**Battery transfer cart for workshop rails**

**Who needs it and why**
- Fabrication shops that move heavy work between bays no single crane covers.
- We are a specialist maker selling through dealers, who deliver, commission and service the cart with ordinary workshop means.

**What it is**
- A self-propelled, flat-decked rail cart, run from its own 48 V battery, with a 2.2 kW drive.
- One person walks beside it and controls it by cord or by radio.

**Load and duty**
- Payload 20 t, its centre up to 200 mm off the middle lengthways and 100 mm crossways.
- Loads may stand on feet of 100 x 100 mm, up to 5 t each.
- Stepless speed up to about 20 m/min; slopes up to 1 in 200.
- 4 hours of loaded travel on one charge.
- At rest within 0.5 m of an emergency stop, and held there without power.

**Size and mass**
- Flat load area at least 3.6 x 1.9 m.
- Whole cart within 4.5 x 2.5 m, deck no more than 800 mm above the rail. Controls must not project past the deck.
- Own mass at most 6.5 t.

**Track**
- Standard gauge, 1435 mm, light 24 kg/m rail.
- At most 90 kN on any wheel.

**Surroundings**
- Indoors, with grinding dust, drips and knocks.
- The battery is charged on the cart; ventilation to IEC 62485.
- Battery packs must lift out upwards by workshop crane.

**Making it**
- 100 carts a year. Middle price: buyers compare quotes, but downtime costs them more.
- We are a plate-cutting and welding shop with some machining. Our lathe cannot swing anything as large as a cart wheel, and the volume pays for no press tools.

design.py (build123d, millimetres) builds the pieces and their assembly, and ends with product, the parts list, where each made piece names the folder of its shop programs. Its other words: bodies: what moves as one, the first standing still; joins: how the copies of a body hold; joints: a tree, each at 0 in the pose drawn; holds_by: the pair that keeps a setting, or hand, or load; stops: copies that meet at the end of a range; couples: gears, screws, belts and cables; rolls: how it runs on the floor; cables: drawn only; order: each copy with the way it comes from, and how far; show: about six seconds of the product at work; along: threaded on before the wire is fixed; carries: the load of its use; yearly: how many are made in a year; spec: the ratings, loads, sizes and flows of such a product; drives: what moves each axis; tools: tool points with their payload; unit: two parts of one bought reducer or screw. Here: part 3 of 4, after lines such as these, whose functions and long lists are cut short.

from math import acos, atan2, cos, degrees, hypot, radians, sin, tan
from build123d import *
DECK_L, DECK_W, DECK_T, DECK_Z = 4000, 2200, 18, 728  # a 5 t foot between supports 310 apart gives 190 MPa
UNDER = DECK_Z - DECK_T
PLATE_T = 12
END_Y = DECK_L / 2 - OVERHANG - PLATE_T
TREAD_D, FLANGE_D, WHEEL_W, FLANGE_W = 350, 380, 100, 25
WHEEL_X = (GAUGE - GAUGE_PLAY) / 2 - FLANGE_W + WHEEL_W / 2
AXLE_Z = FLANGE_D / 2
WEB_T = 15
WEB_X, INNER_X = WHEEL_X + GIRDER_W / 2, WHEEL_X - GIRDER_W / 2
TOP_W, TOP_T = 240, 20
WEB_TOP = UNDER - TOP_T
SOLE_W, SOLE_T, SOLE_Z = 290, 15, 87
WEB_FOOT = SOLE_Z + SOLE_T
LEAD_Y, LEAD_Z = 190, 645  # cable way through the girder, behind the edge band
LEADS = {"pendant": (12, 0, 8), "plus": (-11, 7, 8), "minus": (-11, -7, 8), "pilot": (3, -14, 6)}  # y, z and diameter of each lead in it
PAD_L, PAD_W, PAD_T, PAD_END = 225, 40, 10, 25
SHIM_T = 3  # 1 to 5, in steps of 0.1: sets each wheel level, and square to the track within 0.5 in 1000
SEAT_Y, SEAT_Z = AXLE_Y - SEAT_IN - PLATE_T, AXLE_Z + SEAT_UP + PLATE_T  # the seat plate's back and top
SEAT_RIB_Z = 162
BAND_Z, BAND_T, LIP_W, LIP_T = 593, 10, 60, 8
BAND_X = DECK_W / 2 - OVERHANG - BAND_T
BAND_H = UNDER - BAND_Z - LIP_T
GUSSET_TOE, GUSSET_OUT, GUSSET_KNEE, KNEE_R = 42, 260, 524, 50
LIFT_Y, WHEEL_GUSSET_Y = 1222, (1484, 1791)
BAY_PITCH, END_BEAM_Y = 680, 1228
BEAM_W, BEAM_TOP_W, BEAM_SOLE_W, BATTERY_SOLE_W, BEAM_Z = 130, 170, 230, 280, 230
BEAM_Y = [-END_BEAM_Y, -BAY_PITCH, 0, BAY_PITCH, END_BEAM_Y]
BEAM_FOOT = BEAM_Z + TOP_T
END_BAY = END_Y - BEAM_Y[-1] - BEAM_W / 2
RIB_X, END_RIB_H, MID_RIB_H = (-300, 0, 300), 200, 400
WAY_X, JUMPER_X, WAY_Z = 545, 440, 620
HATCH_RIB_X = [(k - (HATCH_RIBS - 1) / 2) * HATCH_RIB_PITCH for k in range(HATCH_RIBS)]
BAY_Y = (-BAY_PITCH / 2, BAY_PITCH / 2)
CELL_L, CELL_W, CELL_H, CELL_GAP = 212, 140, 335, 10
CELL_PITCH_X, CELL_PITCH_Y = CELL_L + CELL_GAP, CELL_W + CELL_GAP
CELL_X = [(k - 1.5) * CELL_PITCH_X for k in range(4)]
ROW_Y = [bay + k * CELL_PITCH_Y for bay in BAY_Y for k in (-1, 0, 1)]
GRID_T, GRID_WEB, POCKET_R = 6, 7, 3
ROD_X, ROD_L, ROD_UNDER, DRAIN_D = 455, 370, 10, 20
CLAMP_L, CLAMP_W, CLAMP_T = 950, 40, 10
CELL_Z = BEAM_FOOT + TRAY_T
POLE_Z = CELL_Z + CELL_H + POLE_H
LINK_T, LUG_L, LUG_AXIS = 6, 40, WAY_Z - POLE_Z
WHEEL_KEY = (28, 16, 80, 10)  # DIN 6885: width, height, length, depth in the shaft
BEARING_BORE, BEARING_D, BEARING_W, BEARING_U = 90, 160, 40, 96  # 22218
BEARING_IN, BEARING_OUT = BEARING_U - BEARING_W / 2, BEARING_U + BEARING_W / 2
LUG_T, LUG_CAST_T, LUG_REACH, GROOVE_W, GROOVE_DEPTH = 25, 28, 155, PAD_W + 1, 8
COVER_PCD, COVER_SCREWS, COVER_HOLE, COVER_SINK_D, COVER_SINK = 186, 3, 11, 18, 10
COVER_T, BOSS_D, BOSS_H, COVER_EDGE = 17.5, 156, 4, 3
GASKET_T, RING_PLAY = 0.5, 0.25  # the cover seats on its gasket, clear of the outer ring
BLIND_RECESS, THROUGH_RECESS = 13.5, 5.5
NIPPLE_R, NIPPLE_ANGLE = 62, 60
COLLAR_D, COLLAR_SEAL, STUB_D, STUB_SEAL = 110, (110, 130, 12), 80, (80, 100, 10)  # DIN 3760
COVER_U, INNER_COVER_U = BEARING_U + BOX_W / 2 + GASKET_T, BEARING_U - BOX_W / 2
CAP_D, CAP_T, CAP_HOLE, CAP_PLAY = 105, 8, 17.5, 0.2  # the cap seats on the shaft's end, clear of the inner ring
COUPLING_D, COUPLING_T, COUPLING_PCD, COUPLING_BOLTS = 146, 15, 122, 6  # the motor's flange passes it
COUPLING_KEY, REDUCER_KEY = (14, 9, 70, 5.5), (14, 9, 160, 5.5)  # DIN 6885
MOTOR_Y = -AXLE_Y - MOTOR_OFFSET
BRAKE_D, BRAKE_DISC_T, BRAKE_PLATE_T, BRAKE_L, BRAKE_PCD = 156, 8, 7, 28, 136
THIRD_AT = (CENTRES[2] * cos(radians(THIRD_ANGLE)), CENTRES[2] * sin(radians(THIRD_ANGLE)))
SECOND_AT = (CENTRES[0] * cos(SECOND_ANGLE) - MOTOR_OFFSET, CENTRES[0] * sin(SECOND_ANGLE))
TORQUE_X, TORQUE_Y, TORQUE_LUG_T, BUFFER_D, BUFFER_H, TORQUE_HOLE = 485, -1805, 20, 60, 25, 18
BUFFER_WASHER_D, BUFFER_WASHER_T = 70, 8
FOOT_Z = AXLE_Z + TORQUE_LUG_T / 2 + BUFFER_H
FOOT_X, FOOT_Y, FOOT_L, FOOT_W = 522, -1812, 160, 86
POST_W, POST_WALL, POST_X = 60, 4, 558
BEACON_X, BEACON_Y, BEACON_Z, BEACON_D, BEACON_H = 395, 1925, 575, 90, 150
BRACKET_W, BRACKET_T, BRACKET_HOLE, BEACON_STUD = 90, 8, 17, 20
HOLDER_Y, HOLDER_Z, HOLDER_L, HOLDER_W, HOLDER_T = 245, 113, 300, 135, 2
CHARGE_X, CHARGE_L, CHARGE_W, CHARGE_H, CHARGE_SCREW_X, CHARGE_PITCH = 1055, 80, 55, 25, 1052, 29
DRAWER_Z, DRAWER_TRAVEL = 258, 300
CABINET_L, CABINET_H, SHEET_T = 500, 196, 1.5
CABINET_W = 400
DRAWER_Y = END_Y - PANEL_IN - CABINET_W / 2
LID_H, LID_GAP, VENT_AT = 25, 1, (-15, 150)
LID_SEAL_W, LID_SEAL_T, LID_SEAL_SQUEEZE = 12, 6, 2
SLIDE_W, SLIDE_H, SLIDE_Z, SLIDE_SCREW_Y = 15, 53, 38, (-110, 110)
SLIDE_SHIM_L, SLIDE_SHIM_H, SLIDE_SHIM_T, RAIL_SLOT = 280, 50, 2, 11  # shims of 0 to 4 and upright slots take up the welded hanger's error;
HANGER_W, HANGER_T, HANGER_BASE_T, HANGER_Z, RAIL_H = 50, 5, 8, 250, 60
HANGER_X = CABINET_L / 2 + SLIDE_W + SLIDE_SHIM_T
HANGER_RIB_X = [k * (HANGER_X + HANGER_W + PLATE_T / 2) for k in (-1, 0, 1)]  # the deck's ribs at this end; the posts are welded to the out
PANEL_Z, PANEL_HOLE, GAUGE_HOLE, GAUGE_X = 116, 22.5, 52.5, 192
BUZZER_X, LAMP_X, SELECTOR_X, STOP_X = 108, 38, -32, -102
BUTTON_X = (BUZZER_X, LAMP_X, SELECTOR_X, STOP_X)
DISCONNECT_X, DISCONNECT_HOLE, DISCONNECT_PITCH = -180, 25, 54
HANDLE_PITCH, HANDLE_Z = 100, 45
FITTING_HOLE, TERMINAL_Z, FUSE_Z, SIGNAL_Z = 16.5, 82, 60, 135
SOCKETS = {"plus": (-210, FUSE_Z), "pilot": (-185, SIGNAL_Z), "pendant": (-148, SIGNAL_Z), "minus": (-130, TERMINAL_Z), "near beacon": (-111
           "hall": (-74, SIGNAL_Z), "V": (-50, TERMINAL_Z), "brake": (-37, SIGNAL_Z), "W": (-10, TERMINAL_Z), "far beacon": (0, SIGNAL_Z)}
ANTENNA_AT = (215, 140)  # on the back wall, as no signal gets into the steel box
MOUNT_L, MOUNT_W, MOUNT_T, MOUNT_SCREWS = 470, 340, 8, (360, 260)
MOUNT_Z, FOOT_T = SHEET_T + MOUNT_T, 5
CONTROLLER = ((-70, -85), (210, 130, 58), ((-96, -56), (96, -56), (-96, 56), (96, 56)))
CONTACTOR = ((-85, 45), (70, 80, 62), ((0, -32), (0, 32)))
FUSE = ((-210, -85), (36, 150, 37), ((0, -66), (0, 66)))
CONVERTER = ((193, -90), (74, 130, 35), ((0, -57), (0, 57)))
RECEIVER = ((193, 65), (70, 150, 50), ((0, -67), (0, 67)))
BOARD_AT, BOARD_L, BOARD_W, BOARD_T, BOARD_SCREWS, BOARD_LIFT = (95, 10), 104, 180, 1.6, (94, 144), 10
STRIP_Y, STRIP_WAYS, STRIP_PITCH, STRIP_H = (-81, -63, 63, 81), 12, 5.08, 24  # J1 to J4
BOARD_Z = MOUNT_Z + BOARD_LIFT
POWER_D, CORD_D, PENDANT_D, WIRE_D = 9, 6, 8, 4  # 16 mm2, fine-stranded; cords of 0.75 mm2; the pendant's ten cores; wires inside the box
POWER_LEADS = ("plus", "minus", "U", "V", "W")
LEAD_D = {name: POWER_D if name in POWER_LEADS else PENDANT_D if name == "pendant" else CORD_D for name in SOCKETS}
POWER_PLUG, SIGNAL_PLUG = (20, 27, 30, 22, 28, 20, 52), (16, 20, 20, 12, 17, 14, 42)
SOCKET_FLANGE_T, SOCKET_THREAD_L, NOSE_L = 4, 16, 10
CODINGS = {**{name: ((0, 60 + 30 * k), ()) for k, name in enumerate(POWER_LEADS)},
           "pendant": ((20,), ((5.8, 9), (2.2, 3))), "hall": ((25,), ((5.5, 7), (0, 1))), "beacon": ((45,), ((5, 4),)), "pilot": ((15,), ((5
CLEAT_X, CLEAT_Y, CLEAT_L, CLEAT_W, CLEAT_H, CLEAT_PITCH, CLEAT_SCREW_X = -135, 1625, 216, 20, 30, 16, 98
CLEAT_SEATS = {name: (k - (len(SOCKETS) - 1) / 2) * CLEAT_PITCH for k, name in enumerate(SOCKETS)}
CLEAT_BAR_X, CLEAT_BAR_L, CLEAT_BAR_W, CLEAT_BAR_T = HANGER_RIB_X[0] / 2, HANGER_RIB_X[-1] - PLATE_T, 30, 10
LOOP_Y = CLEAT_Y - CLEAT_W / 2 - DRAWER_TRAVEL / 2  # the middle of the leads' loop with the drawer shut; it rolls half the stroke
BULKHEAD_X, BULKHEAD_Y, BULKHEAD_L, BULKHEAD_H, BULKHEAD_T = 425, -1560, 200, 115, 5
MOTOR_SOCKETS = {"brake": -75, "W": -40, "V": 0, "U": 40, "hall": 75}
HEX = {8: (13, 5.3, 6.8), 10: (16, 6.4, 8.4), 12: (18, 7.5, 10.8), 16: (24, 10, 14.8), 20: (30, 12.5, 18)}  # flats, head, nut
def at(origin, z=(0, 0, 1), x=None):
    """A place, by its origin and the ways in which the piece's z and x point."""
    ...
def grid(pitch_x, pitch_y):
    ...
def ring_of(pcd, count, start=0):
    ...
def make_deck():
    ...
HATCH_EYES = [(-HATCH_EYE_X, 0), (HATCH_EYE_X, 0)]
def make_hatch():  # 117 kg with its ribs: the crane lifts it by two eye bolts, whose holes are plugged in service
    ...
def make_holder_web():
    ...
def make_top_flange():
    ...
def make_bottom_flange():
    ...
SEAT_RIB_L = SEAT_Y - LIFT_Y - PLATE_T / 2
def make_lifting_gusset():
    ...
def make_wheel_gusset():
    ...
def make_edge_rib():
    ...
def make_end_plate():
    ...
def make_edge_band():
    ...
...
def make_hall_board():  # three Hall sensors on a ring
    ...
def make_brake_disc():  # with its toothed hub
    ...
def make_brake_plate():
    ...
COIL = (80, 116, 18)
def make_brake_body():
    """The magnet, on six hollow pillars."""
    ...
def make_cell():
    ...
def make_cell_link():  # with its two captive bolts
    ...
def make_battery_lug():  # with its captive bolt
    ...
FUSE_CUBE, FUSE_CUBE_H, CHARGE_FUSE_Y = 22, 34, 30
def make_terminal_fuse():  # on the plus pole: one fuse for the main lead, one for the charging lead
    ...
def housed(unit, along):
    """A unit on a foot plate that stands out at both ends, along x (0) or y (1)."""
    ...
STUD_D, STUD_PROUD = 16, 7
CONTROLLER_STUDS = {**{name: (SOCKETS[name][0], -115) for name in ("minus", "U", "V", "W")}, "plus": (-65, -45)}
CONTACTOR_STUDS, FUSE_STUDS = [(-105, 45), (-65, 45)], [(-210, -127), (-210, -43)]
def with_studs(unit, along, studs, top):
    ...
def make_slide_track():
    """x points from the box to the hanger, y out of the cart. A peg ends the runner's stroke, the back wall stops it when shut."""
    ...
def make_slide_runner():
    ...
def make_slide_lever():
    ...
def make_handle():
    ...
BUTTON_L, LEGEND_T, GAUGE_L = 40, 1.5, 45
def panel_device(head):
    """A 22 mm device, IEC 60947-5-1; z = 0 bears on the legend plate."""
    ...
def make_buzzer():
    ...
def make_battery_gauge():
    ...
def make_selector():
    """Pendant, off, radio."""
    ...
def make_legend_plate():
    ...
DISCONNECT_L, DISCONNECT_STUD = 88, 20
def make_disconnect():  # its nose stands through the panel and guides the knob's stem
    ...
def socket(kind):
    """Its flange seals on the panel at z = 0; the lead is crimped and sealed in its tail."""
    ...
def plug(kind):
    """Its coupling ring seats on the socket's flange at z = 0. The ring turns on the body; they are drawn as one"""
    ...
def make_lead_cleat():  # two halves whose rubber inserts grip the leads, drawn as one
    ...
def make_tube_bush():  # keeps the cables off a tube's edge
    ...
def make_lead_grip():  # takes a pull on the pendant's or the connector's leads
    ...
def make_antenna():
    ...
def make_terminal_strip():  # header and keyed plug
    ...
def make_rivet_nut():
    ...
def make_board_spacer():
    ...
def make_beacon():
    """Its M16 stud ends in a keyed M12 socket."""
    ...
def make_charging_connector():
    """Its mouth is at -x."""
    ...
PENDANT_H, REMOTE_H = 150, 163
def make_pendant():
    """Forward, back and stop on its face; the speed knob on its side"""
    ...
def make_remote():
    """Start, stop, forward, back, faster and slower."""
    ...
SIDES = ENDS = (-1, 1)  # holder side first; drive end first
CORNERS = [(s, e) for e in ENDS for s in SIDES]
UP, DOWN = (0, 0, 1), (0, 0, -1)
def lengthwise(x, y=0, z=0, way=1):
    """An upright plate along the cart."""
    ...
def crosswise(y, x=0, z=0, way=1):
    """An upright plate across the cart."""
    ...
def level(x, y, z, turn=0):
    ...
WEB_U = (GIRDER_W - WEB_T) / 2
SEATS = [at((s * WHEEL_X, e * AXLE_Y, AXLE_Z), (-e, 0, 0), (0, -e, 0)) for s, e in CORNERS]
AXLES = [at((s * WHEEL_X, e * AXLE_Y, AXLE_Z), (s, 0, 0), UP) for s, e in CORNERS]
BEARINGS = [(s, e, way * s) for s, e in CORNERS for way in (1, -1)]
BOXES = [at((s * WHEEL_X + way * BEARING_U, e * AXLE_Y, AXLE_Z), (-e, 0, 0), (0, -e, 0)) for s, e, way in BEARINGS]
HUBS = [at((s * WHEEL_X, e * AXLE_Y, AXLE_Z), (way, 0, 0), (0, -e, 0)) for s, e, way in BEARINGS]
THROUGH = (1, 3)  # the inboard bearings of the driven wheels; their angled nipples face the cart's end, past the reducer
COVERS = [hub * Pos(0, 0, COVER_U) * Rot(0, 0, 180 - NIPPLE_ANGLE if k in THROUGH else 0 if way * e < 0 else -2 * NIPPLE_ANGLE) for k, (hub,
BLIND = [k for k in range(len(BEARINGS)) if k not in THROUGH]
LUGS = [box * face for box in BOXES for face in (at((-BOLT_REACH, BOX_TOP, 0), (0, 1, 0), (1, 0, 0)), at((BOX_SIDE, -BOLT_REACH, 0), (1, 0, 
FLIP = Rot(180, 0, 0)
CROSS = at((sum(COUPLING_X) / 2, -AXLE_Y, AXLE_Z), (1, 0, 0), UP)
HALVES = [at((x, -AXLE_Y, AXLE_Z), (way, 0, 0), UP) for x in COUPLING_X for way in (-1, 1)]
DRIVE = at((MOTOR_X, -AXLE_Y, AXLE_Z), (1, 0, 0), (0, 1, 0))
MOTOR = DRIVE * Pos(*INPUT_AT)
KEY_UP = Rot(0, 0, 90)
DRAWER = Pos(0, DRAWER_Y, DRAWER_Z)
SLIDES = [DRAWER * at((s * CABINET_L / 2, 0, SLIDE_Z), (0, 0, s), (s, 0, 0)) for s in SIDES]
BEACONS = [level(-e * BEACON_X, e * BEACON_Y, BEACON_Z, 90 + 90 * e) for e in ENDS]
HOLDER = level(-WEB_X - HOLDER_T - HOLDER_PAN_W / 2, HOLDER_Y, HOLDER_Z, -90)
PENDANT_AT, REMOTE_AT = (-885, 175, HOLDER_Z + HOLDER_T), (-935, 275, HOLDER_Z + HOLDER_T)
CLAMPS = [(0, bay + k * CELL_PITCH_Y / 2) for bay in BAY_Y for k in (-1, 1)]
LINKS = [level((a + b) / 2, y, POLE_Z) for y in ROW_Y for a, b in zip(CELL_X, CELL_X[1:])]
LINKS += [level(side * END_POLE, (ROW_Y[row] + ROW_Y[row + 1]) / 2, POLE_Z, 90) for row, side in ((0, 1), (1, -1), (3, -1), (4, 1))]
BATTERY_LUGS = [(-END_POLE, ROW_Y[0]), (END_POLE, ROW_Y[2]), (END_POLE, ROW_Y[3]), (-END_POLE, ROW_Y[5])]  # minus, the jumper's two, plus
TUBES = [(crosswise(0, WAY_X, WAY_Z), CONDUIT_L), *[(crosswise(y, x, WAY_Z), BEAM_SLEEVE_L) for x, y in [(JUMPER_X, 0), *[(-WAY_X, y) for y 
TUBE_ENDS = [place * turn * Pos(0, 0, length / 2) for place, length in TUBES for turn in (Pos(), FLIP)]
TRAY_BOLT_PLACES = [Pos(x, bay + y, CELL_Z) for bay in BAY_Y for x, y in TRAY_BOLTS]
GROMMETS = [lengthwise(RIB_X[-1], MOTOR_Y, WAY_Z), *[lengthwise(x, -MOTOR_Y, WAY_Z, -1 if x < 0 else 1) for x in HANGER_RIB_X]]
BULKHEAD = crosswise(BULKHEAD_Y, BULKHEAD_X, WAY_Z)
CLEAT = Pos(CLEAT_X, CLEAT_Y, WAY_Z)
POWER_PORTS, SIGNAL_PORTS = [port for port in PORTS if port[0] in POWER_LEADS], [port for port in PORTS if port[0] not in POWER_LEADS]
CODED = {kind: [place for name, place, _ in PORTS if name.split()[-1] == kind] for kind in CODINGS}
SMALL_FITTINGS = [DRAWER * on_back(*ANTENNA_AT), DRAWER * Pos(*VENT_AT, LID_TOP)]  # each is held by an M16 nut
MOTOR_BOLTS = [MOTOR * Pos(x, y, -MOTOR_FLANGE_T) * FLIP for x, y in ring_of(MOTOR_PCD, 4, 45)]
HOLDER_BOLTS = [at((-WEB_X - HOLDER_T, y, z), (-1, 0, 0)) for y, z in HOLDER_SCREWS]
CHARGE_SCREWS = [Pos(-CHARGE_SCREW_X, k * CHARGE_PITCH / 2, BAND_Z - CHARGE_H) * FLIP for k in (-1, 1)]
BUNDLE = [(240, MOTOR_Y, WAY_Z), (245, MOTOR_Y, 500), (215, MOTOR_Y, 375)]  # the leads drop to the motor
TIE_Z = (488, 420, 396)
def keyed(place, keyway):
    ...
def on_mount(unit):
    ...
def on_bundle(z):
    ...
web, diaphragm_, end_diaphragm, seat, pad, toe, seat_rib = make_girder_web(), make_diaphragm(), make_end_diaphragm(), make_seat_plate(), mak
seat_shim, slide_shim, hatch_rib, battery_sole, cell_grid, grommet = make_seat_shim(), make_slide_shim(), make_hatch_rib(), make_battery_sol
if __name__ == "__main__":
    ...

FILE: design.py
    top_flange, bottom_flange, lifting_gusset, wheel_gusset, edge_rib = make_top_flange(), make_bottom_flange(), make_lifting_gusset(), make_wheel_gusset(), make_edge_rib()
    end_plate, band, lip, beam_web, beam_top, beam_sole = make_end_plate(), make_edge_band(), make_edge_lip(), make_beam_web(), make_beam_top(), make_beam_sole()
    middle_rib, end_rib, hatch, beam_sleeve, bracket = make_middle_rib(), make_end_rib(), make_hatch(), make_beam_sleeve(), make_beacon_bracket()
    hanger, rail, tray, clamp_bar, cell, link, lug = make_hanger_post(), make_slide_rail(), make_battery_tray(), make_clamp_bar(), make_cell(), make_cell_link(), make_battery_lug()
    wheel, idler_shaft, spacer, cap, box, gasket = make_wheel(), make_idler_shaft(), make_spacer(), make_shaft_cap(), make_bearing_box(), make_cover_gasket()
    blind_cover, through_cover, inner_cover, inner_ring, outer_ring = make_blind_cover(), make_through_cover(), make_inner_cover(), make_bearing_inner(), make_bearing_outer()
    collar_seal, stub_seal, circlip, nipple, half, wheel_key, coupling_key = lip_seal(COLLAR_SEAL), lip_seal(STUB_SEAL), make_circlip(), make_grease_nipple(), make_coupling_half(), key(WHEEL_KEY), key(COUPLING_KEY)
    lay_bearing, output_bearing, brake_spring, buffer = make_lay_bearing(), ball_bearing(OUTPUT_BEARING), ring(SPRING_D - 3, SPRING_D, -SPRING_L, 0), ring(TORQUE_HOLE - 1, BUFFER_D, 0, BUFFER_H)
    track, runner, legend, strip, post, beacon = make_slide_track(), make_slide_runner(), make_legend_plate(), make_terminal_strip(), make_board_spacer(), make_beacon()
    panel_nut, contact_block, rivet_nut = ring(22, 30, -8, 0), turned([(11, 0), (17, 0), (17, -55), (0, -55), (0, 2 - BUTTON_L), (11, 2 - BUTTON_L)]), make_rivet_nut()
    seat_bolt, seat_nut, seat_washer, cover_screw, cap_bolt = hex_bolt(20, 80), lock_nut(20), ring(21, 37, 0, 3), cap_screw(10, 80, 16, 8), hex_bolt(16, 30)
    coupling_bolt, coupling_nut, motor_bolt, brake_screw, holder_bolt, charge_screw = hex_bolt(10, 45), lock_nut(10), hex_bolt(12, 30), cap_screw(6, 55, 10, 5), hex_bolt(8, 16), cap_screw(6, 35, 10, 5)
    rod, rod_nut, clamp_nut, gland_nut, tie = turned([(0, 0), *shank(10, ROD_L)]), hex_nut(10), make_eye_nut(), hex_nut(16, 8), ring(21, 24, -2.4, 2.4)
    rigid_half, angled_nipple, hatch_plug, tray_bolt, cleat_screw = make_rigid_half(), make_angled_nipple(), set_screw(12, 12, 6), hex_bolt(10, 25), cap_screw(6, 40, 10, 5)
    sockets, plugs, power_nut, on_flange = {kind: socket(kind) for kind in CODINGS}, {kind: plug(kind) for kind in CODINGS}, hex_nut(20, 10), Pos(0, 0, SOCKET_FLANGE_T)
    cap_washer, motor_washer, tray_washer, holder_washer, charge_washer = [spring_washer(d) for d in (16, 12, 10, 8, 6)]
    short_screw, long_screw, board_screw = pan_screw(5, 6), pan_screw(5, 12), pan_screw(3, 6)
    panel_screw, tube_bush, output_seal = pan_screw(5, 8), make_tube_bush(), oil_seal(OUTPUT_SEAL)

    assembly = Compound(children=[
        Pos(0, 0, DECK_Z - DECK_T / 2) * make_deck(),  # Deck-1
        *[Pos(0, y, DECK_Z - DECK_T / 2) * hatch for y in BAY_Y],  # Hatch
        *[lengthwise(x, y, UNDER) * hatch_rib for y in BAY_Y for x in HATCH_RIB_X],  # Hatch rib
        *[Pos(x, bay + y, DECK_Z - 1) * hatch_plug for bay in BAY_Y for x, y in HATCH_EYES],  # Hatch plug
        lengthwise(-WHEEL_X - WEB_U) * make_holder_web(),  # Holder web-1
        lengthwise(WHEEL_X + WEB_U) * web,  # Girder web-1
        *[lengthwise(s * (WHEEL_X - WEB_U)) * web for s in SIDES],  # Inner web
        *[level(s * WHEEL_X, 0, UNDER - TOP_T / 2, 90) * top_flange for s in SIDES],  # Top flange
        *[level(s * WHEEL_X, 0, SOLE_Z + SOLE_T / 2, 90) * bottom_flange for s in SIDES],  # Bottom flange
        *[crosswise(y, s * WHEEL_X, (WEB_TOP + WEB_FOOT) / 2) * diaphragm_ for s in SIDES for y in BEAM_Y],  # Diaphragm
        *[crosswise(e * WHEEL_GUSSET_Y[1], s * WHEEL_X, (WEB_TOP + SEAT_Z) / 2) * end_diaphragm for s, e in CORNERS],  # End diaphragm
        *[place * seat for place in SEATS],  # Seat plate
        *[place * Pos(0, 0, SHIM_T + PAD_T / 2) * pad for place in LUGS],  # Bearing pad
        *[place * Pos(0, 0, SHIM_T / 2) * seat_shim for place in LUGS],  # Seat shim
        *[lengthwise(s * WHEEL_X + way * WEB_U, e * SEAT_Y, 0, -e) * toe for s, e, way in BEARINGS],  # Toe plate
        *[level(s * (WEB_X + GUSSET_TOE / 2), e * (SEAT_Y - SEAT_RIB_L / 2), SEAT_RIB_Z, 90 * s) * seat_rib for s, e in CORNERS],  # Seat rib
        *[crosswise(e * LIFT_Y, s * WEB_X, 0, s) * lifting_gusset for s, e in CORNERS],  # Lifting gusset
        *[crosswise(e * y, s * WEB_X, 0, s) * wheel_gusset for s, e in CORNERS for y in WHEEL_GUSSET_Y],  # Wheel gusset
        *[crosswise(y, s * WEB_X, 0, s) * edge_rib for s in SIDES for y in BEAM_Y[1:-1]],  # Edge rib
        *[crosswise(e * (END_Y + PLATE_T / 2)) * end_plate for e in ENDS],  # End plate
        *[lengthwise(s * (BAND_X + BAND_T / 2), 0, UNDER - BAND_H / 2) * band for s in SIDES],  # Edge band
        *[level(s * (DECK_W - LIP_W) / 2, 0, BAND_Z + LIP_T / 2, -90 * s) * lip for s in SIDES],  # Edge lip
        *[Pos(0, y, UNDER - TOP_T / 2) * beam_top for y in BEAM_Y],  # Beam top
        *[crosswise(y + e * (BEAM_W - WEB_T) / 2, 0, BEAM_WEB_Z) * beam_web for y in BEAM_Y for e in ENDS],  # Beam web
        *[Pos(0, e * END_BEAM_Y, BEAM_Z + TOP_T / 2) * beam_sole for e in ENDS],  # Beam sole
        *[Pos(0, y, BEAM_Z + TOP_T / 2) * battery_sole for y in BEAM_Y[1:-1]],  # Battery sole
        *[lengthwise(x, e * (END_BEAM_Y + BAY_PITCH) / 2, UNDER) * middle_rib for e in ENDS for x in RIB_X],  # Middle rib
        *[lengthwise(x, e * (END_Y - END_BAY), UNDER, e) * end_rib for e, ribs in zip(ENDS, (RIB_X, HANGER_RIB_X)) for x in ribs],  # End rib
        TUBES[0][0] * make_conduit(),  # Conduit-1
        *[place * beam_sleeve for place, _ in TUBES[1:-1]],  # Beam sleeve
        TUBES[-1][0] * make_girder_sleeve(),  # Girder sleeve-1
        *[place * tube_bush for place in TUBE_ENDS[:-1]],  # Tube bush
        TUBE_ENDS[-1] * make_lead_grip(),  # Lead grip-1
        *[place * grommet for place in GROMMETS],  # Rib grommet
        BULKHEAD * make_socket_plate(),  # Socket plate-1
        Pos(CLEAT_BAR_X, CLEAT_Y, WAY_Z + (CLEAT_H + CLEAT_BAR_T) / 2) * make_cleat_bar(),  # Cleat bar-1
        Pos(POST_X, FOOT_Y, FOOT_Z + PLATE_T) * make_torque_post(),  # Torque post-1
        Pos(FOOT_X, FOOT_Y, FOOT_Z + PLATE_T / 2) * make_torque_foot(),  # Torque foot-1
        lengthwise(POST_X, FOOT_Y + POST_W / 2, FOOT_Z + PLATE_T) * make_torque_gusset(),  # Torque gusset-1
        *[place * Pos(0, 0, BRACKET_T / 2) * bracket for place in BEACONS],  # Beacon bracket
        *[level(s * HANGER_X, DRAWER_Y + e * CABINET_W / 2, HANGER_Z, turn) * hanger for (s, e), turn in zip(CORNERS, (90, 0, 180, -90))],  # Hanger post
        *[lengthwise(s * (HANGER_X + HANGER_T / 2), DRAWER_Y, DRAWER_Z + SLIDE_Z) * rail for s in SIDES],  # Slide rail
        Pos(0, DRAWER_Y, HANGER_Z - HANGER_BASE_T / 2) * make_hanger_base(),  # Hanger base-1

        *[place * wheel for place in AXLES],  # Wheel
        AXLES[0] * make_left_shaft(),  # Left shaft-1
        AXLES[1] * make_right_shaft(),  # Right shaft-1
        *[place * idler_shaft for place in AXLES[2:]],  # Idler shaft
        *[keyed(place, IDLER_SHAFT[1][0]) * wheel_key for place in AXLES],  # Wheel key
        *[place * Pos(0, 0, WHEEL_W / 2) * spacer for place in AXLES],  # Spacer
        *[place * Pos(0, 0, INNER_COVER_U) * inner_cover for place in HUBS],  # Inner cover
        *[place * Pos(0, 0, INNER_COVER_U + SEAL_SEAT) * collar_seal for place in HUBS],  # Collar seal
        *[place * Pos(0, 0, BEARING_U) * inner_ring for place in HUBS],  # Bearing inner ring
        *[place * Pos(0, 0, BEARING_U) * outer_ring for place in HUBS],  # Bearing outer ring
        *[place * box for place in BOXES],  # Bearing box
        *[HUBS[k] * Pos(0, 0, JOURNAL_END + CAP_T / 2) * cap for k in BLIND],  # Shaft cap
        *[HUBS[k] * Pos(0, 0, JOURNAL_END + CAP_T) * cap_washer for k in BLIND],  # Cap washer
        *[HUBS[k] * Pos(0, 0, JOURNAL_END + CAP_T) * over_washer(16) * cap_bolt for k in BLIND],  # Cap bolt
        *[HUBS[k] * Pos(0, 0, BEARING_OUT) * circlip for k in THROUGH],  # Circlip
        *[place * Pos(0, 0, -GASKET_T / 2) * gasket for place in COVERS],  # Cover gasket
        *[COVERS[k] * blind_cover for k in BLIND],  # Blind cover
        *[COVERS[k] * through_cover for k in THROUGH],  # Through cover
        *[COVERS[k] * Pos(0, 0, THROUGH_RECESS + STUB_SEAL[2]) * FLIP * stub_seal for k in THROUGH],  # Stub seal
        *[place * Pos(x, y, COVER_T - COVER_SINK) * cover_screw for place in COVERS for x, y in ring_of(COVER_PCD, COVER_SCREWS)],  # Cover screw
        *[COVERS[k] * Pos(*NIPPLE_AT, COVER_H) * nipple for k in BLIND],  # Grease nipple
        *[COVERS[k] * level(*NIPPLE_AT, COVER_H, NIPPLE_ANGLE) * angled_nipple for k in THROUGH],  # Angled nipple
        *[place * Pos(0, 0, -LUG_T) * FLIP * seat_bolt for place in LUGS],  # Seat bolt
        *[place * Pos(0, 0, SHIM_T + PAD_T + PLATE_T) * seat_washer for place in LUGS],  # Seat washer
        *[place * Pos(0, 0, SHIM_T + PAD_T + PLATE_T + 3) * seat_nut for place in LUGS],  # Seat nut

        CROSS * make_cross_shaft(),  # Cross shaft-1
        *[place * half for place in HALVES[::3]],  # Coupling half
        *[place * rigid_half for place in HALVES[1:3]],  # Rigid half

        *[keyed(place, way) * coupling_key for place, way in ((AXLES[0], LEFT_SHAFT[1][1]), (CROSS, CROSS_SHAFT[1][0]), (CROSS, CROSS_SHAFT[1][1]), (AXLES[1], RIGHT_SHAFT[1][2]))],  # Coupling key
        *[place * Pos(x, y, COUPLING_T) * coupling_bolt for place in HALVES[1:3] for x, y in ring_of(COUPLING_PCD, COUPLING_BOLTS)],  # Coupling bolt
        *[place * Pos(x, y, -COUPLING_T) * FLIP * coupling_nut for place in HALVES[1:3] for x, y in ring_of(COUPLING_PCD, COUPLING_BOLTS)],  # Coupling nut
        keyed(AXLES[1], RIGHT_SHAFT[1][1]) * key(REDUCER_KEY),  # Reducer key-1
        DRIVE * make_reducer_case(),  # Reducer case-1
        DRIVE * make_reducer_cover(),  # Reducer cover-1
        DRIVE * at(RATING_PLATE_AT, (-1, 0, 0)) * make_rating_plate(),  # Rating plate-1
        DRIVE * KEY_UP * make_output_shaft(),  # Output gear-1
        DRIVE * Pos(*THIRD_AT) * make_third_shaft(),  # Third gear shaft-1
        DRIVE * Pos(*SECOND_AT) * make_second_shaft(),  # Second gear shaft-1
        MOTOR * KEY_UP * make_input_pinion(),  # Input pinion-1
        MOTOR * Pos(0, 0, COVER_OUT - INPUT_BEARING[2]) * ball_bearing(INPUT_BEARING),  # Input bearing-1
        *[DRIVE * Pos(*place) * wall * lay_bearing for place in (SECOND_AT, THIRD_AT) for wall in (Pos(0, 0, COVER_OUT) * FLIP, Pos(0, 0, ROOM_END))],  # Lay bearing
        *[DRIVE * Pos(0, 0, z) * output_bearing for z in (COVER_OUT - OUTPUT_BEARING[2], ROOM_END)],  # Output bearing
        MOTOR * Pos(0, 0, MOTOR_RECESS) * oil_seal(INPUT_SEAL),  # Input seal-1
        *[DRIVE * mouth * output_seal for mouth in (Pos(0, 0, COVER_IN - OUTPUT_BOSS_H), Pos(0, 0, CASE_END + OUTPUT_BOSS_H) * FLIP)],  # Output seal
        DRIVE * at(EYE_AT, (0, 1, 0)) * make_eye_bolt(),  # Eye bolt-1
        MOTOR * make_motor_housing(),  # Motor housing-1
        MOTOR * make_motor_shield(),  # Motor shield-1
        MOTOR * make_motor_stator(),  # Motor stator-1
        MOTOR * KEY_UP * make_motor_rotor(),  # Motor rotor-1
        MOTOR * Pos(0, 0, FRONT_SHOULDER) * ball_bearing(FRONT_BEARING),  # Motor front bearing-1
        MOTOR * Pos(0, 0, REAR_SHOULDER - REAR_BEARING[2]) * ball_bearing(REAR_BEARING),  # Motor rear bearing-1
        MOTOR * Pos(0, 0, REAR_SHOULDER) * make_hall_board(),  # Hall board-1
        MOTOR * Pos(0, 0, MOTOR_END) * make_brake_disc(),  # Brake disc-1
        MOTOR * Pos(0, 0, BRAKE_PLATE_Z) * make_brake_plate(),  # Brake plate-1
        MOTOR * Pos(0, 0, BRAKE_Z) * make_brake_body(),  # Brake magnet-1
        MOTOR * Pos(0, 0, BRAKE_Z) * ring(*COIL[:2], -COIL[2], -1),  # Brake coil-1
        *[MOTOR * Pos(x, y, BRAKE_PLATE_Z - BRAKE_PLATE_T) * brake_spring for x, y in ring_of(SPRING_PCD, 6, 30)],  # Brake spring
        *[MOTOR * Pos(x, y, BRAKE_Z - BRAKE_L) * FLIP * brake_screw for x, y in ring_of(BRAKE_PCD, 6)],  # Brake screw
        *[place * motor_washer for place in MOTOR_BOLTS],  # Motor washer
        *[place * over_washer(12) * motor_bolt for place in MOTOR_BOLTS],  # Motor bolt
        *[Pos(TORQUE_X, TORQUE_Y, z) * buffer for z in (FOOT_Z - BUFFER_H, AXLE_Z - TORQUE_LUG_T / 2 - BUFFER_H)],  # Torque buffer
        Pos(TORQUE_X, TORQUE_Y, 2 * AXLE_Z - FOOT_Z - BUFFER_WASHER_T / 2) * make_buffer_washer(),  # Buffer washer-1
        Pos(TORQUE_X, TORQUE_Y, FOOT_Z + PLATE_T) * hex_bolt(16, 110),  # Torque bolt-1
        *[Pos(TORQUE_X, TORQUE_Y, 2 * AXLE_Z - FOOT_Z - BUFFER_WASHER_T - 8 * k) * FLIP * hex_nut(16, 8) for k in range(2)],  # Torque nut

        *[Pos(0, y, BEAM_FOOT) * tray for y in BAY_Y],  # Battery tray
        *[place * tray_washer for place in TRAY_BOLT_PLACES],  # Tray washer
        *[place * over_washer(10) * tray_bolt for place in TRAY_BOLT_PLACES],  # Tray bolt
        *[Pos(0, y, CELL_Z + GRID_T / 2) * cell_grid for y in BAY_Y],  # Cell grid
        *[level(x, y, CELL_Z, 180 * (row % 2)) * cell for row, y in enumerate(ROW_Y) for x in CELL_X],  # Cell
        *[Pos(x, y, CELL_Z + CELL_H + CLAMP_T / 2) * clamp_bar for x, y in CLAMPS],  # Clamp bar
        *[Pos(s * ROD_X, y, BEAM_FOOT - ROD_UNDER + ROD_L) * rod for _, y in CLAMPS for s in SIDES],  # Clamp rod
        *[Pos(s * ROD_X, y, BEAM_FOOT) * FLIP * rod_nut for _, y in CLAMPS for s in SIDES],  # Rod nut
        *[Pos(s * ROD_X, y, CELL_Z + CELL_H + CLAMP_T) * clamp_nut for _, y in CLAMPS for s in SIDES],  # Clamp nut
        *[place * link for place in LINKS],  # Cell link
        *[level(x, y, POLE_Z, 0 if x > 0 else 180) * lug for x, y in BATTERY_LUGS[:-1]],  # Battery lug
        level(*BATTERY_LUGS[-1], POLE_Z, 180) * make_terminal_fuse(),  # Terminal fuse-1

        DRAWER * make_control_box(),  # Control box-1
        DRAWER * Pos(0, 0, LID_TOP) * FLIP * make_control_lid(),  # Control lid-1
        DRAWER * Pos(0, 0, LID_TOP - SHEET_T - LID_SEAL_T / 2) * make_lid_seal(),  # Lid seal-1
        *[DRAWER * place * rivet_nut for place in LID_SCREWS],  # Rivet nut
        *[DRAWER * place * Pos(0, 0, SHEET_T + LID_GAP) * long_screw for place in LID_SCREWS],  # Lid screw
        DRAWER * Pos(*VENT_AT, LID_TOP) * turned([(0, 7), (10, 7, 3), (10, 0), (8, 0), (8, -10), (0, -10)]),  # Vent plug-1
        *[place * track for place in SLIDES],  # Slide track
        *[place * runner for place in SLIDES],  # Slide runner
        SLIDES[1] * Pos(0, CABINET_W / 2, 0) * make_slide_lever(),  # Slide lever-1
        *[DRAWER * place * Pos(0, 0, -SHEET_T) * FLIP * short_screw for place in SLIDE_SCREWS],  # Runner screw
        *[lengthwise(s * (HANGER_X - SLIDE_SHIM_T / 2), DRAWER_Y, DRAWER_Z + SLIDE_Z) * slide_shim for s in SIDES],  # Slide shim
        *[DRAWER * place * Pos(0, 0, SLIDE_W + SLIDE_SHIM_T + HANGER_T) * long_screw for place in SLIDE_SCREWS],  # Track screw
        DRAWER * on_panel(0, HANDLE_Z) * make_handle(),  # Handle-1
        *[DRAWER * place * Pos(0, 0, -SHEET_T) * FLIP * panel_screw for place in HANDLE_SCREWS],  # Handle screw
        DRAWER * on_panel(GAUGE_X) * make_battery_gauge(),  # Battery gauge-1
        DRAWER * on_panel(GAUGE_X) * Pos(0, 0, -SHEET_T) * ring(52, 62, -8, 0),  # Gauge ring-1
        *[DRAWER * on_panel(x) * legend for x in BUTTON_X],  # Legend plate
        DRAWER * on_panel(BUZZER_X) * Pos(0, 0, LEGEND_T) * make_buzzer(),  # Buzzer-1
        DRAWER * on_panel(LAMP_X) * Pos(0, 0, LEGEND_T) * panel_device([(0, 14), (13, 14, 6), (13, 5)]),  # Power lamp-1
        DRAWER * on_panel(SELECTOR_X) * Pos(0, 0, LEGEND_T) * make_selector(),  # Selector-1
        DRAWER * on_panel(STOP_X) * Pos(0, 0, LEGEND_T) * panel_device([(0, 36), (20, 36, 7), (20, 24), (11, 22), (11, 5)]),  # Stop button-1
        *[DRAWER * on_panel(x) * Pos(0, 0, -SHEET_T) * panel_nut for x in BUTTON_X[:2]],  # Panel nut
        *[DRAWER * on_panel(x) * Pos(0, 0, -SHEET_T) * contact_block for x in BUTTON_X[2:]],  # Contact block
        DRAWER * on_panel(DISCONNECT_X) * Pos(0, 0, -SHEET_T) * make_disconnect(),  # Disconnect-1
        DRAWER * on_panel(DISCONNECT_X) * turned([(0, 66), (28, 66, 10), (28, 46, 3), (9, 40), (7, 10), (7, -SHEET_T), (5, -SHEET_T), (5, -16), (0, -16)]),  # Disconnect knob-1
        *[DRAWER * place * panel_screw for place in DISCONNECT_SCREWS],  # Disconnect screw
        DRAWER * on_back(*ANTENNA_AT) * make_antenna(),  # Antenna-1
        *[place * Pos(0, 0, -SHEET_T) * FLIP * gland_nut for place in SMALL_FITTINGS],  # Gland nut
        DRAWER * Pos(0, 0, SHEET_T + MOUNT_T / 2) * make_mounting_plate(),  # Mounting plate-1
        *[DRAWER * Pos(x, y) * FLIP * panel_screw for x, y in grid(*MOUNT_SCREWS)],  # Plate screw
        on_mount(CONTROLLER) * with_studs(CONTROLLER, 0, CONTROLLER_STUDS.values(), TERMINAL_Z),  # Motor controller-1
        on_mount(CONTACTOR) * with_studs(CONTACTOR, 1, CONTACTOR_STUDS, TERMINAL_Z),  # Contactor-1
        on_mount(FUSE) * with_studs(FUSE, 1, FUSE_STUDS, FUSE_Z),  # Fuse-1
        on_mount(CONVERTER) * housed(CONVERTER, 1),  # Converter-1
        on_mount(RECEIVER) * housed(RECEIVER, 1),  # Radio receiver-1
        *[DRAWER * Pos(x, y, MOUNT_Z + FOOT_T) * long_screw for x, y in UNIT_SCREWS],  # Unit screw
        *[DRAWER * Pos(x, y, MOUNT_Z) * post for x, y in BOARD_POSTS],  # Board spacer
        DRAWER * Pos(*BOARD_AT, BOARD_Z) * make_relay_board(),  # Relay board-1
        *[DRAWER * Pos(BOARD_AT[0], BOARD_AT[1] + y, BOARD_Z + BOARD_T) * strip for y in STRIP_Y],  # Terminal strip
        *[DRAWER * Pos(x, y, BOARD_Z + BOARD_T) * board_screw for x, y in BOARD_POSTS],  # Board screw

        *[place * sockets["plus"] for place in CODED["plus"]],  # Plus power socket
        *[place * sockets["minus"] for place in CODED["minus"]],  # Minus power socket
        *[place * sockets["U"] for place in CODED["U"]],  # U power socket
        *[place * sockets["V"] for place in CODED["V"]],  # V power socket
        *[place * sockets["W"] for place in CODED["W"]],  # W power socket
        *[place * Pos(0, 0, -wall) * FLIP * power_nut for _, place, wall in POWER_PORTS],  # Power nut
        *[place * on_flange * plugs["plus"] for place in CODED["plus"]],  # Plus power plug
        *[place * on_flange * plugs["minus"] for place in CODED["minus"]],  # Minus power plug
        *[place * on_flange * plugs["U"] for place in CODED["U"]],  # U power plug
        *[place * on_flange * plugs["V"] for place in CODED["V"]],  # V power plug
        *[place * on_flange * plugs["W"] for place in CODED["W"]],  # W power plug
        *[place * sockets["pendant"] for place in CODED["pendant"]],  # Pendant signal socket
        *[place * sockets["hall"] for place in CODED["hall"]],  # Hall signal socket
        *[place * sockets["beacon"] for place in CODED["beacon"]],  # Beacon signal socket
        *[place * sockets["pilot"] for place in CODED["pilot"]],  # Pilot signal socket
        *[place * sockets["brake"] for place in CODED["brake"]],  # Brake signal socket
        *[place * Pos(0, 0, -wall) * FLIP * gland_nut for _, place, wall in SIGNAL_PORTS],  # Signal nut
        *[place * on_flange * plugs["pendant"] for place in CODED["pendant"]],  # Pendant signal plug
        *[place * on_flange * plugs["hall"] for place in CODED["hall"]],  # Hall signal plug
        *[place * on_flange * plugs["beacon"] for place in CODED["beacon"]],  # Beacon signal plug
        *[place * on_flange * plugs["pilot"] for place in CODED["pilot"]],  # Pilot signal plug
        *[place * on_flange * plugs["brake"] for place in CODED["brake"]],  # Brake signal plug
        CLEAT * make_lead_cleat(),  # Lead cleat-1
        *[CLEAT * Pos(x, y, -CLEAT_H / 2) * FLIP * cleat_screw for x, y in CLEAT_SCREWS],  # Cleat screw

        *[place * FLIP * beacon for place in BEACONS],  # Beacon
        *[place * Pos(0, 0, BEACON_STUD) * plugs["beacon"] for place in BEACONS],  # Beacon plug
        *[place * Pos(0, 0, BRACKET_T) * gland_nut for place in BEACONS],  # Beacon nut
        HOLDER * make_holder(),  # Holder-1
        lengthwise(-WEB_X - HOLDER_T / 2, HOLDER_Y, HOLDER_Z) * make_holder_back(),  # Holder back-1
        *[place * holder_washer for place in HOLDER_BOLTS],  # Holder washer
        *[place * over_washer(8) * holder_bolt for place in HOLDER_BOLTS],  # Holder bolt
        Pos(PENDANT_AT) * make_pendant(),  # Pendant-1
        Pos(REMOTE_AT) * make_remote(),  # Remote-1
        Pos(-CHARGE_X, 0, BAND_Z) * make_charging_connector(),  # Charging connector-1
        *[place * charge_washer for place in CHARGE_SCREWS],  # Connector washer
        *[place * over_washer(6) * charge_screw for place in CHARGE_SCREWS],  # Connector screw
        *[on_bundle(z) * tie for z in TIE_Z],  # Cable tie
    ])


# ---------------------------------------------------------------- cables


def lay(body, corners, radius, offset=(0, 0)):
    """A run from corner to corner with round bends. offset is the cable's place in its bundle."""
    points = [Vector(p) + (Vector(DRAWER.position) if body == "drawer" else Vector()) for p in corners]
    ways = [(b - a).normalized() for a, b in zip(points, points[1:])]
    across = ways[0].cross(Vector(UP) if abs(ways[0].Z) < 0.9 else Vector(0, 1, 0)).normalized()
    shift = across * offset[0] + across.cross(ways[0]) * offset[1]
    run = [(points[0] + shift, ways[0])]
    for corner, before, after in zip(points[1:], ways, ways[1:]):
        turn = before.get_angle(after)
        back = radius * tan(radians(turn / 2))
        run.append((corner - before * back + shift, before))
        shift = shift.rotate(Axis((0, 0, 0), before.cross(after)), turn)
        run.append((corner + after * back + shift, after))
    run.append((points[-1] + shift, ways[-1]))
    run = [run[0], *[b for a, b in zip(run, run[1:]) if (b[0] - a[0]).length > 0.5]]
    return [[body, [round(v, 2) for v in p], [round(v, 4) for v in way]] for p, way in run]


def cable(d, colour, *runs):
    return {"d": d, "finish": f"{colour} rubber", "through": [p for run in runs for p in run]}


STRIP_TOP = BOARD_Z + BOARD_T + STRIP_H
HIGH_WAY = 680  # for leads that come down on a terminal


def strip_way(strip, way):
    return (BOARD_AT[0] + (way - (STRIP_WAYS + 1) / 2) * STRIP_PITCH, BOARD_AT[1] + STRIP_Y[strip - 1], STRIP_TOP)


def to_socket(name, colour, *inside):
    """From a terminal in the box to the tail of its socket."""
    x, z = SOCKETS[name]
    return cable(LEAD_D[name], colour, lay("drawer", [*inside, (x, plug_size(name)[2] - CABINET_W / 2, z)], 3.3 * LEAD_D[name]))


def from_top(name, start):
    """From a terminal that faces up, over the controller."""
    return to_socket(name, "black", start, (*start[:2], SIGNAL_Z), (SOCKETS[name][0], -150, SIGNAL_Z))


def from_stud(name, colour):
    x, y = CONTROLLER_STUDS[name]
    return to_socket(name, colour, (x, y - STUD_D / 2, TERMINAL_Z))


def wire(start, end, height, d=WIRE_D, colour="blue"):
    """A bow between two terminals that face up."""
    return cable(d, colour, lay("drawer", [start, (*start[:2], height), (*end[:2], height), end], 3.3 * d))


def to_panel(way, x, depth):
    start, back = strip_way(4, way), CABINET_W / 2 - depth
    return cable(WIRE_D, "blue", lay("drawer", [start, (*start[:2], PANEL_Z), (x, back - 22, PANEL_Z), (x, back, PANEL_Z)], 14))


def top_of(unit, dx, dy):
    (x, y), (_, _, height), _ = unit
    return (x + dx, y + dy, MOUNT_Z + height)


def stud_top(place):
    return (*place, TERMINAL_Z + STUD_PROUD)


# How each lead lies beside the others: y in the ribs' grommets, x and z in its tube
LANES = {"plus": (-18, 12, -6), "pilot": (-9, 6, 6), "pendant": (-1, -3, 7), "minus": (8, -10, -7), "near beacon": (17, 0, 0),
         "U": (20, 10, -5), "hall": (12, 0, 1), "V": (4, 0, -9), "brake": (-4, -9, 6), "W": (-12, -10, -5), "far beacon": (-21, 8, 14)}


def from_drawer(name, *onward):
    """From its plug straight back, between the hanger posts, and up in a half circle to the cleat; then aside through the ribs.
    The half circle rolls with the drawer, and its middle reaches the cleat at the end of the stroke, so the lead is never pulled."""
    x, z = SOCKETS[name]
    z, seat = DRAWER_Z + z, CLEAT_X + CLEAT_SEATS[name]
    tail = DRAWER_Y - CABINET_W / 2 - SOCKET_FLANGE_T - plug_size(name)[-1]
    radius = hypot(seat - x, WAY_Z - z) / 2
    loop = lay("frame", [(x, tail, z), (x, LOOP_Y - radius, z), (seat, LOOP_Y - radius, WAY_Z), (seat, CLEAT_Y - CLEAT_W / 2, WAY_Z)], radius)
    loop[0][0] = loop[1][0] = "drawer"
    return [*loop, *lay("frame", [(seat, CLEAT_Y + CLEAT_W / 2, WAY_Z), (seat, LANES[name][0] - MOTOR_Y, WAY_Z), *onward], 30)]


def in_tube(name, side, end):
    """The corners from the ribs along the sleeves (-1) or the conduit (1), as far as y = end."""
    lane, x, z = LANES[name]
    return [(side * WAY_X + x, y, WAY_Z + z) for y in (lane - MOTOR_Y, end)]


def to_bulkhead(name, colour):
    x, tail = BULKHEAD_X + MOTOR_SOCKETS[name], BULKHEAD_Y - BULKHEAD_T / 2 + plug_size(name)[2]
    return cable(LEAD_D[name], colour, from_drawer(name, *in_tube(name, 1, -1360), (x, tail + 40, WAY_Z), (x, tail, WAY_Z)))


def to_motor(name, colour, offset, *end):
    """One of the motor's own leads, from its plug through the rib and down the tied bundle."""
    x, tail = BULKHEAD_X + MOTOR_SOCKETS[name], BULKHEAD_Y - BULKHEAD_T / 2 - SOCKET_FLANGE_T - plug_size(name)[-1]
    y, z = MOTOR_Y + offset[0], WAY_Z + offset[1]
    *run, (body, foot, way) = lay("frame", [(RIB_X[-1] + 10, MOTOR_Y, WAY_Z), *BUNDLE], 45, offset)
    tied = [[body, [round(p + w * (height - BUNDLE[2][2]) / way[2], 2) for p, w in zip(foot, way)], way] for height in TIE_Z]
    return cable(LEAD_D[name], colour, lay("frame", [(x, tail, WAY_Z), (x, y, z), (RIB_X[-1] + 20, y, z)], 3 * LEAD_D[name]), run, tied, [[body, foot, way]], lay("frame", end, 20))


def on_motor(x, y, z):
    return tuple((MOTOR * Pos(x, y, z)).position)


def phase(k, name, colour, offset):
    """Controller to socket, drawer to socket plate, plug to motor."""
    return [from_stud(name, colour), to_bulkhead(name, colour),
            to_motor(name, colour, offset, on_motor(k * PHASE_PITCH, LEAD_BOSS_Y + 4, LEAD_BOSS_Z + 8), on_motor(k * PHASE_PITCH, LEAD_BOSS_Y, LEAD_BOSS_Z + 6))]


def to_beacon(e):
    return [(-e * BEACON_X, e * BEACON_Y, z) for z in (HIGH_WAY, BEACON_Z + BEACON_STUD + SIGNAL_PLUG[-1])]


def to_lug(k):
    x, y = BATTERY_LUGS[k]
    return (x + (LUG_L if x > 0 else -LUG_L), y, WAY_Z)


def in_sleeve(name, x):
    return (x, LEAD_Y + LEADS[name][0], LEAD_Z + LEADS[name][1])


def from_connector(name, k):
    """From the charging connector's back through the lead grip."""
    return [(-CHARGE_X + CHARGE_L / 2, k * 13, BAND_Z - CHARGE_H / 2), (-965 - 12 * k, k * 13, BAND_Z - CHARGE_H / 2), (-935 - 14 * k, 110, 585 + 6 * k), in_sleeve(name, -895)]


def on_lug(k):
    """Between two ribs of the hatch, and down on the lug's bolt."""
    x, y = BATTERY_LUGS[k]
    return [(x, y + CELL_PITCH_Y / 2, HIGH_WAY), (x, y, HIGH_WAY), (x, y, POLE_Z + LINK_T + HEX[10][1])]


LOW_WAY = WAY_Z + 5  # under the hatch's end rib
CHARGE_FUSE_AT = (BATTERY_LUGS[3][0] - FUSE_CUBE / 2, BATTERY_LUGS[3][1] - CHARGE_FUSE_Y, LOW_WAY)
DISCONNECT_Y = CABINET_W / 2 - SHEET_T - DISCONNECT_L - 15
HALL_PORT = top_of(CONTROLLER, SOCKETS["hall"][0] - CONTROLLER[0][0], -53)
PENDANT_TOP = (*PENDANT_AT[:2], PENDANT_AT[2] + PENDANT_H + 20)
# Supply rails
#   48 V, 55 A rated, 100 A peak: 24 cells, 125 A fuse on the plus pole, 100 A fuse in the drawer, disconnect, contactor, controller (150 A), all in 16 mm2 with coded 120 A plugs.
#   key, 48 V, 1 A: from behind the disconnect through the board's 2 A fuse and relay K4 to the controller, which precharges its capacitors from it.
#   charging, 30 A: connector, 10 mm2, 50 A fuse on the plus pole.
#   24 V, 6.25 A at most: the converter, fed behind the disconnect, with the battery's minus in common. Three fast fuses on the relay board part it into branches:
#     F1, 1 A: stop chain, pendant cord, receiver, lamp, contactor and relay coils, 0.65 A in all; tracks for 2 A, contacts for 1.5 A.
#     F3, 2 A: brake, 1.3 A; tracks for 3.9 A, contacts for 12 A.
#     F4, 1 A: beacons and buzzer, 0.45 A; tracks for 2 A, contacts for 4 A.
# Loads and inputs
#   motor: controller, leads U, V, W; Hall sensors: controller, hall cord.
#   contactor coil: fed by the stop chain, switched by the controller's contactor driver once it has precharged and found the contacts open.
#   brake coil (24 V, 1.3 A), beacons and buzzer: relay K3, with one contact for the brake and one for the warning, and a cord each. K3 follows the controller's brake driver,
#     which lifts the brake only while the motor has torque, and sets it after the ramp to rest; with a fault, the speed at zero or the charger plugged in, it stays set.
#   lamp: the stop chain; gauge: 48 V behind the disconnect; antenna: coaxial lead.
#   pendant or radio receiver: the selector feeds one of them only. Its direction contacts work K1 and K2 through blocking diodes, and these the controller's inputs.
#   speed, 0 to 20 m/min: the pendant's knob or the receiver's analogue output, by relay K5 to the controller.
#   the charger's plug closes the connector's pilot contact: pilot cord, the controller's drive inhibit.
# Stop chain: stop button and pendant stop, two contacts each, act in both modes; the radio's stop relay counts in radio mode only. One channel cuts the 24 V to the
#   contactor and all relays, the other the return of K1, K2 and K4. Either drops key, contactor and brake; the controller restarts only once the travel button is let go.
# A cord of several cores is drawn as one cable, to the middle of its ways on the terminal strip
CABLES = [
    to_socket("plus", "red", (FUSE_STUDS[0][0], FUSE_STUDS[0][1] - STUD_D / 2, FUSE_Z)), cable(POWER_D, "red", from_drawer("plus", *in_tube("plus", -1, ROW_Y[5]), to_lug(3))),
    from_stud("minus", "black"), cable(POWER_D, "black", from_drawer("minus", *in_tube("minus", -1, ROW_Y[0]), to_lug(0))),
    cable(POWER_D, "black", lay("frame", [to_lug(1), (JUMPER_X, ROW_Y[2], WAY_Z), (JUMPER_X, ROW_Y[3], WAY_Z), to_lug(2)], 30)),
    cable(POWER_D, "red", [["drawer", list((DRAWER * Pos(FUSE_STUDS[1][0], FUSE_STUDS[1][1] + STUD_D / 2, FUSE_Z)).position), [0, 1, 0]], ["drawer", list((DRAWER * Pos(DISCONNECT_X - DISCONNECT_STUD, DISCONNECT_Y, PANEL_Z)).position), [0, 1, 0]]]),
    cable(POWER_D, "red", lay("drawer", [(DISCONNECT_X + DISCONNECT_STUD, DISCONNECT_Y, PANEL_Z), (DISCONNECT_X + DISCONNECT_STUD, CONTACTOR_STUDS[0][1], PANEL_Z - 16), (CONTACTOR_STUDS[0][0] - STUD_D / 2, CONTACTOR_STUDS[0][1], TERMINAL_Z)], 32)),
    cable(POWER_D, "red", lay("drawer", [(CONTACTOR_STUDS[1][0], CONTACTOR_STUDS[1][1] - STUD_D / 2, TERMINAL_Z), (CONTROLLER_STUDS["plus"][0], CONTROLLER_STUDS["plus"][1] + STUD_D / 2, TERMINAL_Z)], 30)),
    *phase(-1, "U", "yellow", (-4.5, -3.5)), *phase(0, "V", "green", (0, 4.5)), *phase(1, "W", "blue", (4.5, -3.5)),
    to_socket("hall", "black", HALL_PORT, (*HALL_PORT[:2], SIGNAL_Z)), to_bulkhead("hall", "black"),
    to_motor("hall", "black", (-7.5, 3.5), on_motor(0, LEAD_BOSS_Y + 4, LEAD_BOSS_Z - 8), on_motor(0, LEAD_BOSS_Y, LEAD_BOSS_Z - 10)),
    from_top("brake", strip_way(1, 9.5)), to_bulkhead("brake", "blue"),
    to_motor("brake", "blue", (7.5, 3.5), on_motor(0, 135, -150), on_motor(0, 108, BRAKE_Z - 2), on_motor(0, BRAKE_D / 2, BRAKE_Z - 14)),
    from_top("far beacon", strip_way(1, 11.5)), cable(CORD_D, "black", from_drawer("far beacon", *in_tube("far beacon", 1, -1420), (WAY_X, -1580, HIGH_WAY), *to_beacon(-1))),
    from_top("near beacon", strip_way(2, 11.5)), cable(CORD_D, "black", from_drawer("near beacon", (-BEACON_X, LANES["near beacon"][0] - MOTOR_Y, WAY_Z), *to_beacon(1))),
    from_top("pendant", strip_way(2, 5.5)),
    cable(PENDANT_D, "black", from_drawer("pendant", *in_tube("pendant", -1, 330)),
          lay("frame", [in_sleeve("pendant", -585), in_sleeve("pendant", -880), (-910, 157, 495), (-985, 163, 365), (-975, 230, 285), (-950, 350, 300), (-945, 360, 135), (-865, 350, 135),
                        (-880, 370, 335), (PENDANT_TOP[0], PENDANT_TOP[1], 318), PENDANT_TOP], 27)),
    cable(PENDANT_D, "black", lay("frame", [*from_connector("plus", 1), in_sleeve("plus", -560), (HATCH_RIB_X[0], 260, LOW_WAY), (HATCH_RIB_X[0], *CHARGE_FUSE_AT[1:]), CHARGE_FUSE_AT], 26)),
    cable(PENDANT_D, "black", lay("frame", [*from_connector("minus", -1), in_sleeve("minus", -WAY_X - 10), (-WAY_X - 10, 110, WAY_Z + 10), (-WAY_X - 10, -280, WAY_Z + 10), (-430, ROW_Y[1], LOW_WAY), *on_lug(0)], 26)),

    from_top("pilot", top_of(CONTROLLER, -75, 20)),
    cable(CORD_D, "black", from_drawer("pilot", *in_tube("pilot", -1, 330)), lay("frame", [in_sleeve("pilot", -585), *reversed(from_connector("pilot", 0))], 20)),
    cable(WIRE_D, "black", lay("drawer", [(ANTENNA_AT[0], 12 - CABINET_W / 2, ANTENNA_AT[1]), (*top_of(RECEIVER, 22, 35)[:2], ANTENNA_AT[1]), top_of(RECEIVER, 22, 35)], 20)),
    wire(stud_top(CONTACTOR_STUDS[0]), top_of(CONVERTER, -12, -35), 165, colour="red"),
    wire(stud_top(CONTROLLER_STUDS["minus"]), top_of(CONVERTER, 12, -35), 152, colour="black"),
    wire(stud_top(CONTACTOR_STUDS[0]), strip_way(4, 1), 145, colour="red"),
    wire(top_of(CONVERTER, -20, 35), strip_way(3, 3.5), 125, colour="red"),
    wire(strip_way(1, 4.5), top_of(CONTROLLER, 70, 14), 105, CORD_D),
    wire(strip_way(3, 1.5), top_of(CONTACTOR, 15, 17), 130),
    wire(strip_way(3, 8.5), top_of(RECEIVER, -15, 8), 100, CORD_D),
    to_panel(3.5, STOP_X, 55 + SHEET_T), to_panel(7, SELECTOR_X, 55 + SHEET_T), to_panel(9.5, LAMP_X, BUTTON_L - LEGEND_T), to_panel(11.5, BUZZER_X, BUTTON_L - LEGEND_T),
    cable(WIRE_D, "blue", lay("drawer", [top_of(CONVERTER, 0, -20), (*top_of(CONVERTER, 0, -20)[:2], PANEL_Z), (GAUGE_X, CABINET_W / 2 - GAUGE_L, PANEL_Z)], 14)),
]

# ---------------------------------------------------------------- product


def copies(name, *numbers):
    """copies("Pin", 3) is Pin-1 to Pin-3; copies("Pin", [2, 5]) is Pin-2 and Pin-5."""
    return [f"{name}-{n}" for n in (range(1, numbers[0] + 1) if isinstance(numbers[0], int) else numbers[0])]


def made(name, material, finish, **more):
    return {name: {"folder": name.lower().replace(" ", "_"), "material": material, "finish": finish, **more}}


def bought(name, what, finish=None, material=None, grams=None, **more):
    return {name: {key_: value for key_, value in {"bought": what, "finish": finish, "material": material, "grams": grams, **more}.items() if value is not None}}


def thread(male, d, pitch, start, end):
    return {"male": male, "d": d, "pitch": pitch, "from": list(start), "to": list(end)}


def socket_threads(size):
    return [thread(True, size[0], 1.5, (0, 0, 0), (0, 0, -SOCKET_THREAD_L)), thread(True, size[3], 1, (0, 0, SOCKET_FLANGE_T), (0, 0, SOCKET_FLANGE_T + NOSE_L))]


def plug_threads(size):
    return [thread(False, size[3], 1, (0, 0, 0), (0, 0, NOSE_L + 1))]


def connector(kind, part):
    return f"{kind.capitalize()} {'power' if kind in POWER_LEADS else 'signal'} {part}"


def connectors(part, leads, on_motor_plate=False):
    """The sockets or plugs of these leads, on the drawer or on the motor's socket plate."""
    kinds = [name.split()[-1] for name in leads]
    return [f"{connector(kind, part)}-{kinds[:k + 1].count(kind) + on_motor_plate}" for k, kind in enumerate(kinds)]


def put(names, way, travel, **more):
    return {"put": [names] if isinstance(names, str) else list(names), "from": list(way), "travel": travel, **more}


def by(names, *path):
    return {"put": [names] if isinstance(names, str) else list(names), "path": [list(move) for move in path]}


def first(*names):
    return {"put": list(names)}


def group(name, *steps):
    return {"group": name, "steps": list(steps)}


def welds(name, *others):
    return [[name, other, "weld"] for other in others]


def X(way):
    return (way, 0, 0)


def Y(way):
    return (0, way, 0)


YELLOW, DARK, BLACK, GREY, BLUE, STEEL = "#f5b400 paint", "#38383a paint", "#1c1c1e paint", "#c9cacb paint", "#2f7fd0 paint", "steel"
S235, S355, C45, CRMO = "mild steel S235", "steel S355", "steel C45", "alloy steel 42CrMo4"
UNDER_FEET = ("Deck", "Hatch", "Hatch rib")  # of S355, as the load's feet stand on them
FRAME = ["Deck", "Hatch", "Holder web", "Girder web", "Top flange", "Bottom flange", "Seat plate", "Bearing pad", "Toe plate", "Seat rib", "Lifting gusset", "Wheel gusset", "Edge rib", "End plate",
         "Edge band", "Edge lip", "Girder sleeve", "Torque post", "Torque foot", "Torque gusset", "Beacon bracket", "Hanger post", "Slide rail", "Hanger base", "Buffer washer"]
UNDERBODY = ["Diaphragm", "End diaphragm", "Beam top", "Beam web", "Beam sole", "Middle rib", "End rib", "Conduit", "Beam sleeve", "Clamp bar", "Hatch rib", "Battery sole", "Socket plate", "Cleat bar"]
REDUCER = "parallel-shaft helical reducer, size 77, ratio 82.8, 1500 Nm, hollow shaft 50, IEC 100 flange"
BRAKE_MOTOR = "brushless DC motor 48 V 2.2 kW 1500 rpm, B5 flange, with Hall sensors and spring-applied brake 24 V 15 Nm"  # 1240 N m at the axle, within reducer and couplings
TRACTION_CONTROLLER = ("brushless traction controller 48 V 150 A with regenerative ramp, key input with precharge, contactor driver with weld check, brake driver, "
                       "start only from neutral, and speed, direction and inhibit inputs")
WHEEL_BEARING = "spherical roller bearing 22218 E, 90 x 160 x 40"
SLIDE = "locking ball-bearing drawer slide 53 x 400, stroke 300"
POWER_COLOURS = dict(zip(POWER_LEADS, ("red", "black", "yellow", "green", "blue")))
M12_CODES = {"pendant": "A-coded, 12 poles, 1.5 A", "hall": "A-coded, 8 poles, 2 A", "beacon": "A-coded, 4 poles, 4 A", "pilot": "B-coded, 5 poles, 4 A", "brake": "T-coded, 4 poles, 12 A"}  # IEC 61076-2
POLE_THREAD = [thread(True, 10, 1.5, (0, 0, 0), (0, 0, LINK_T - 20))]
BUTTON_THREAD = [thread(True, 22, 1, (0, 0, 0), (0, 0, -14))]

PIECES = {}
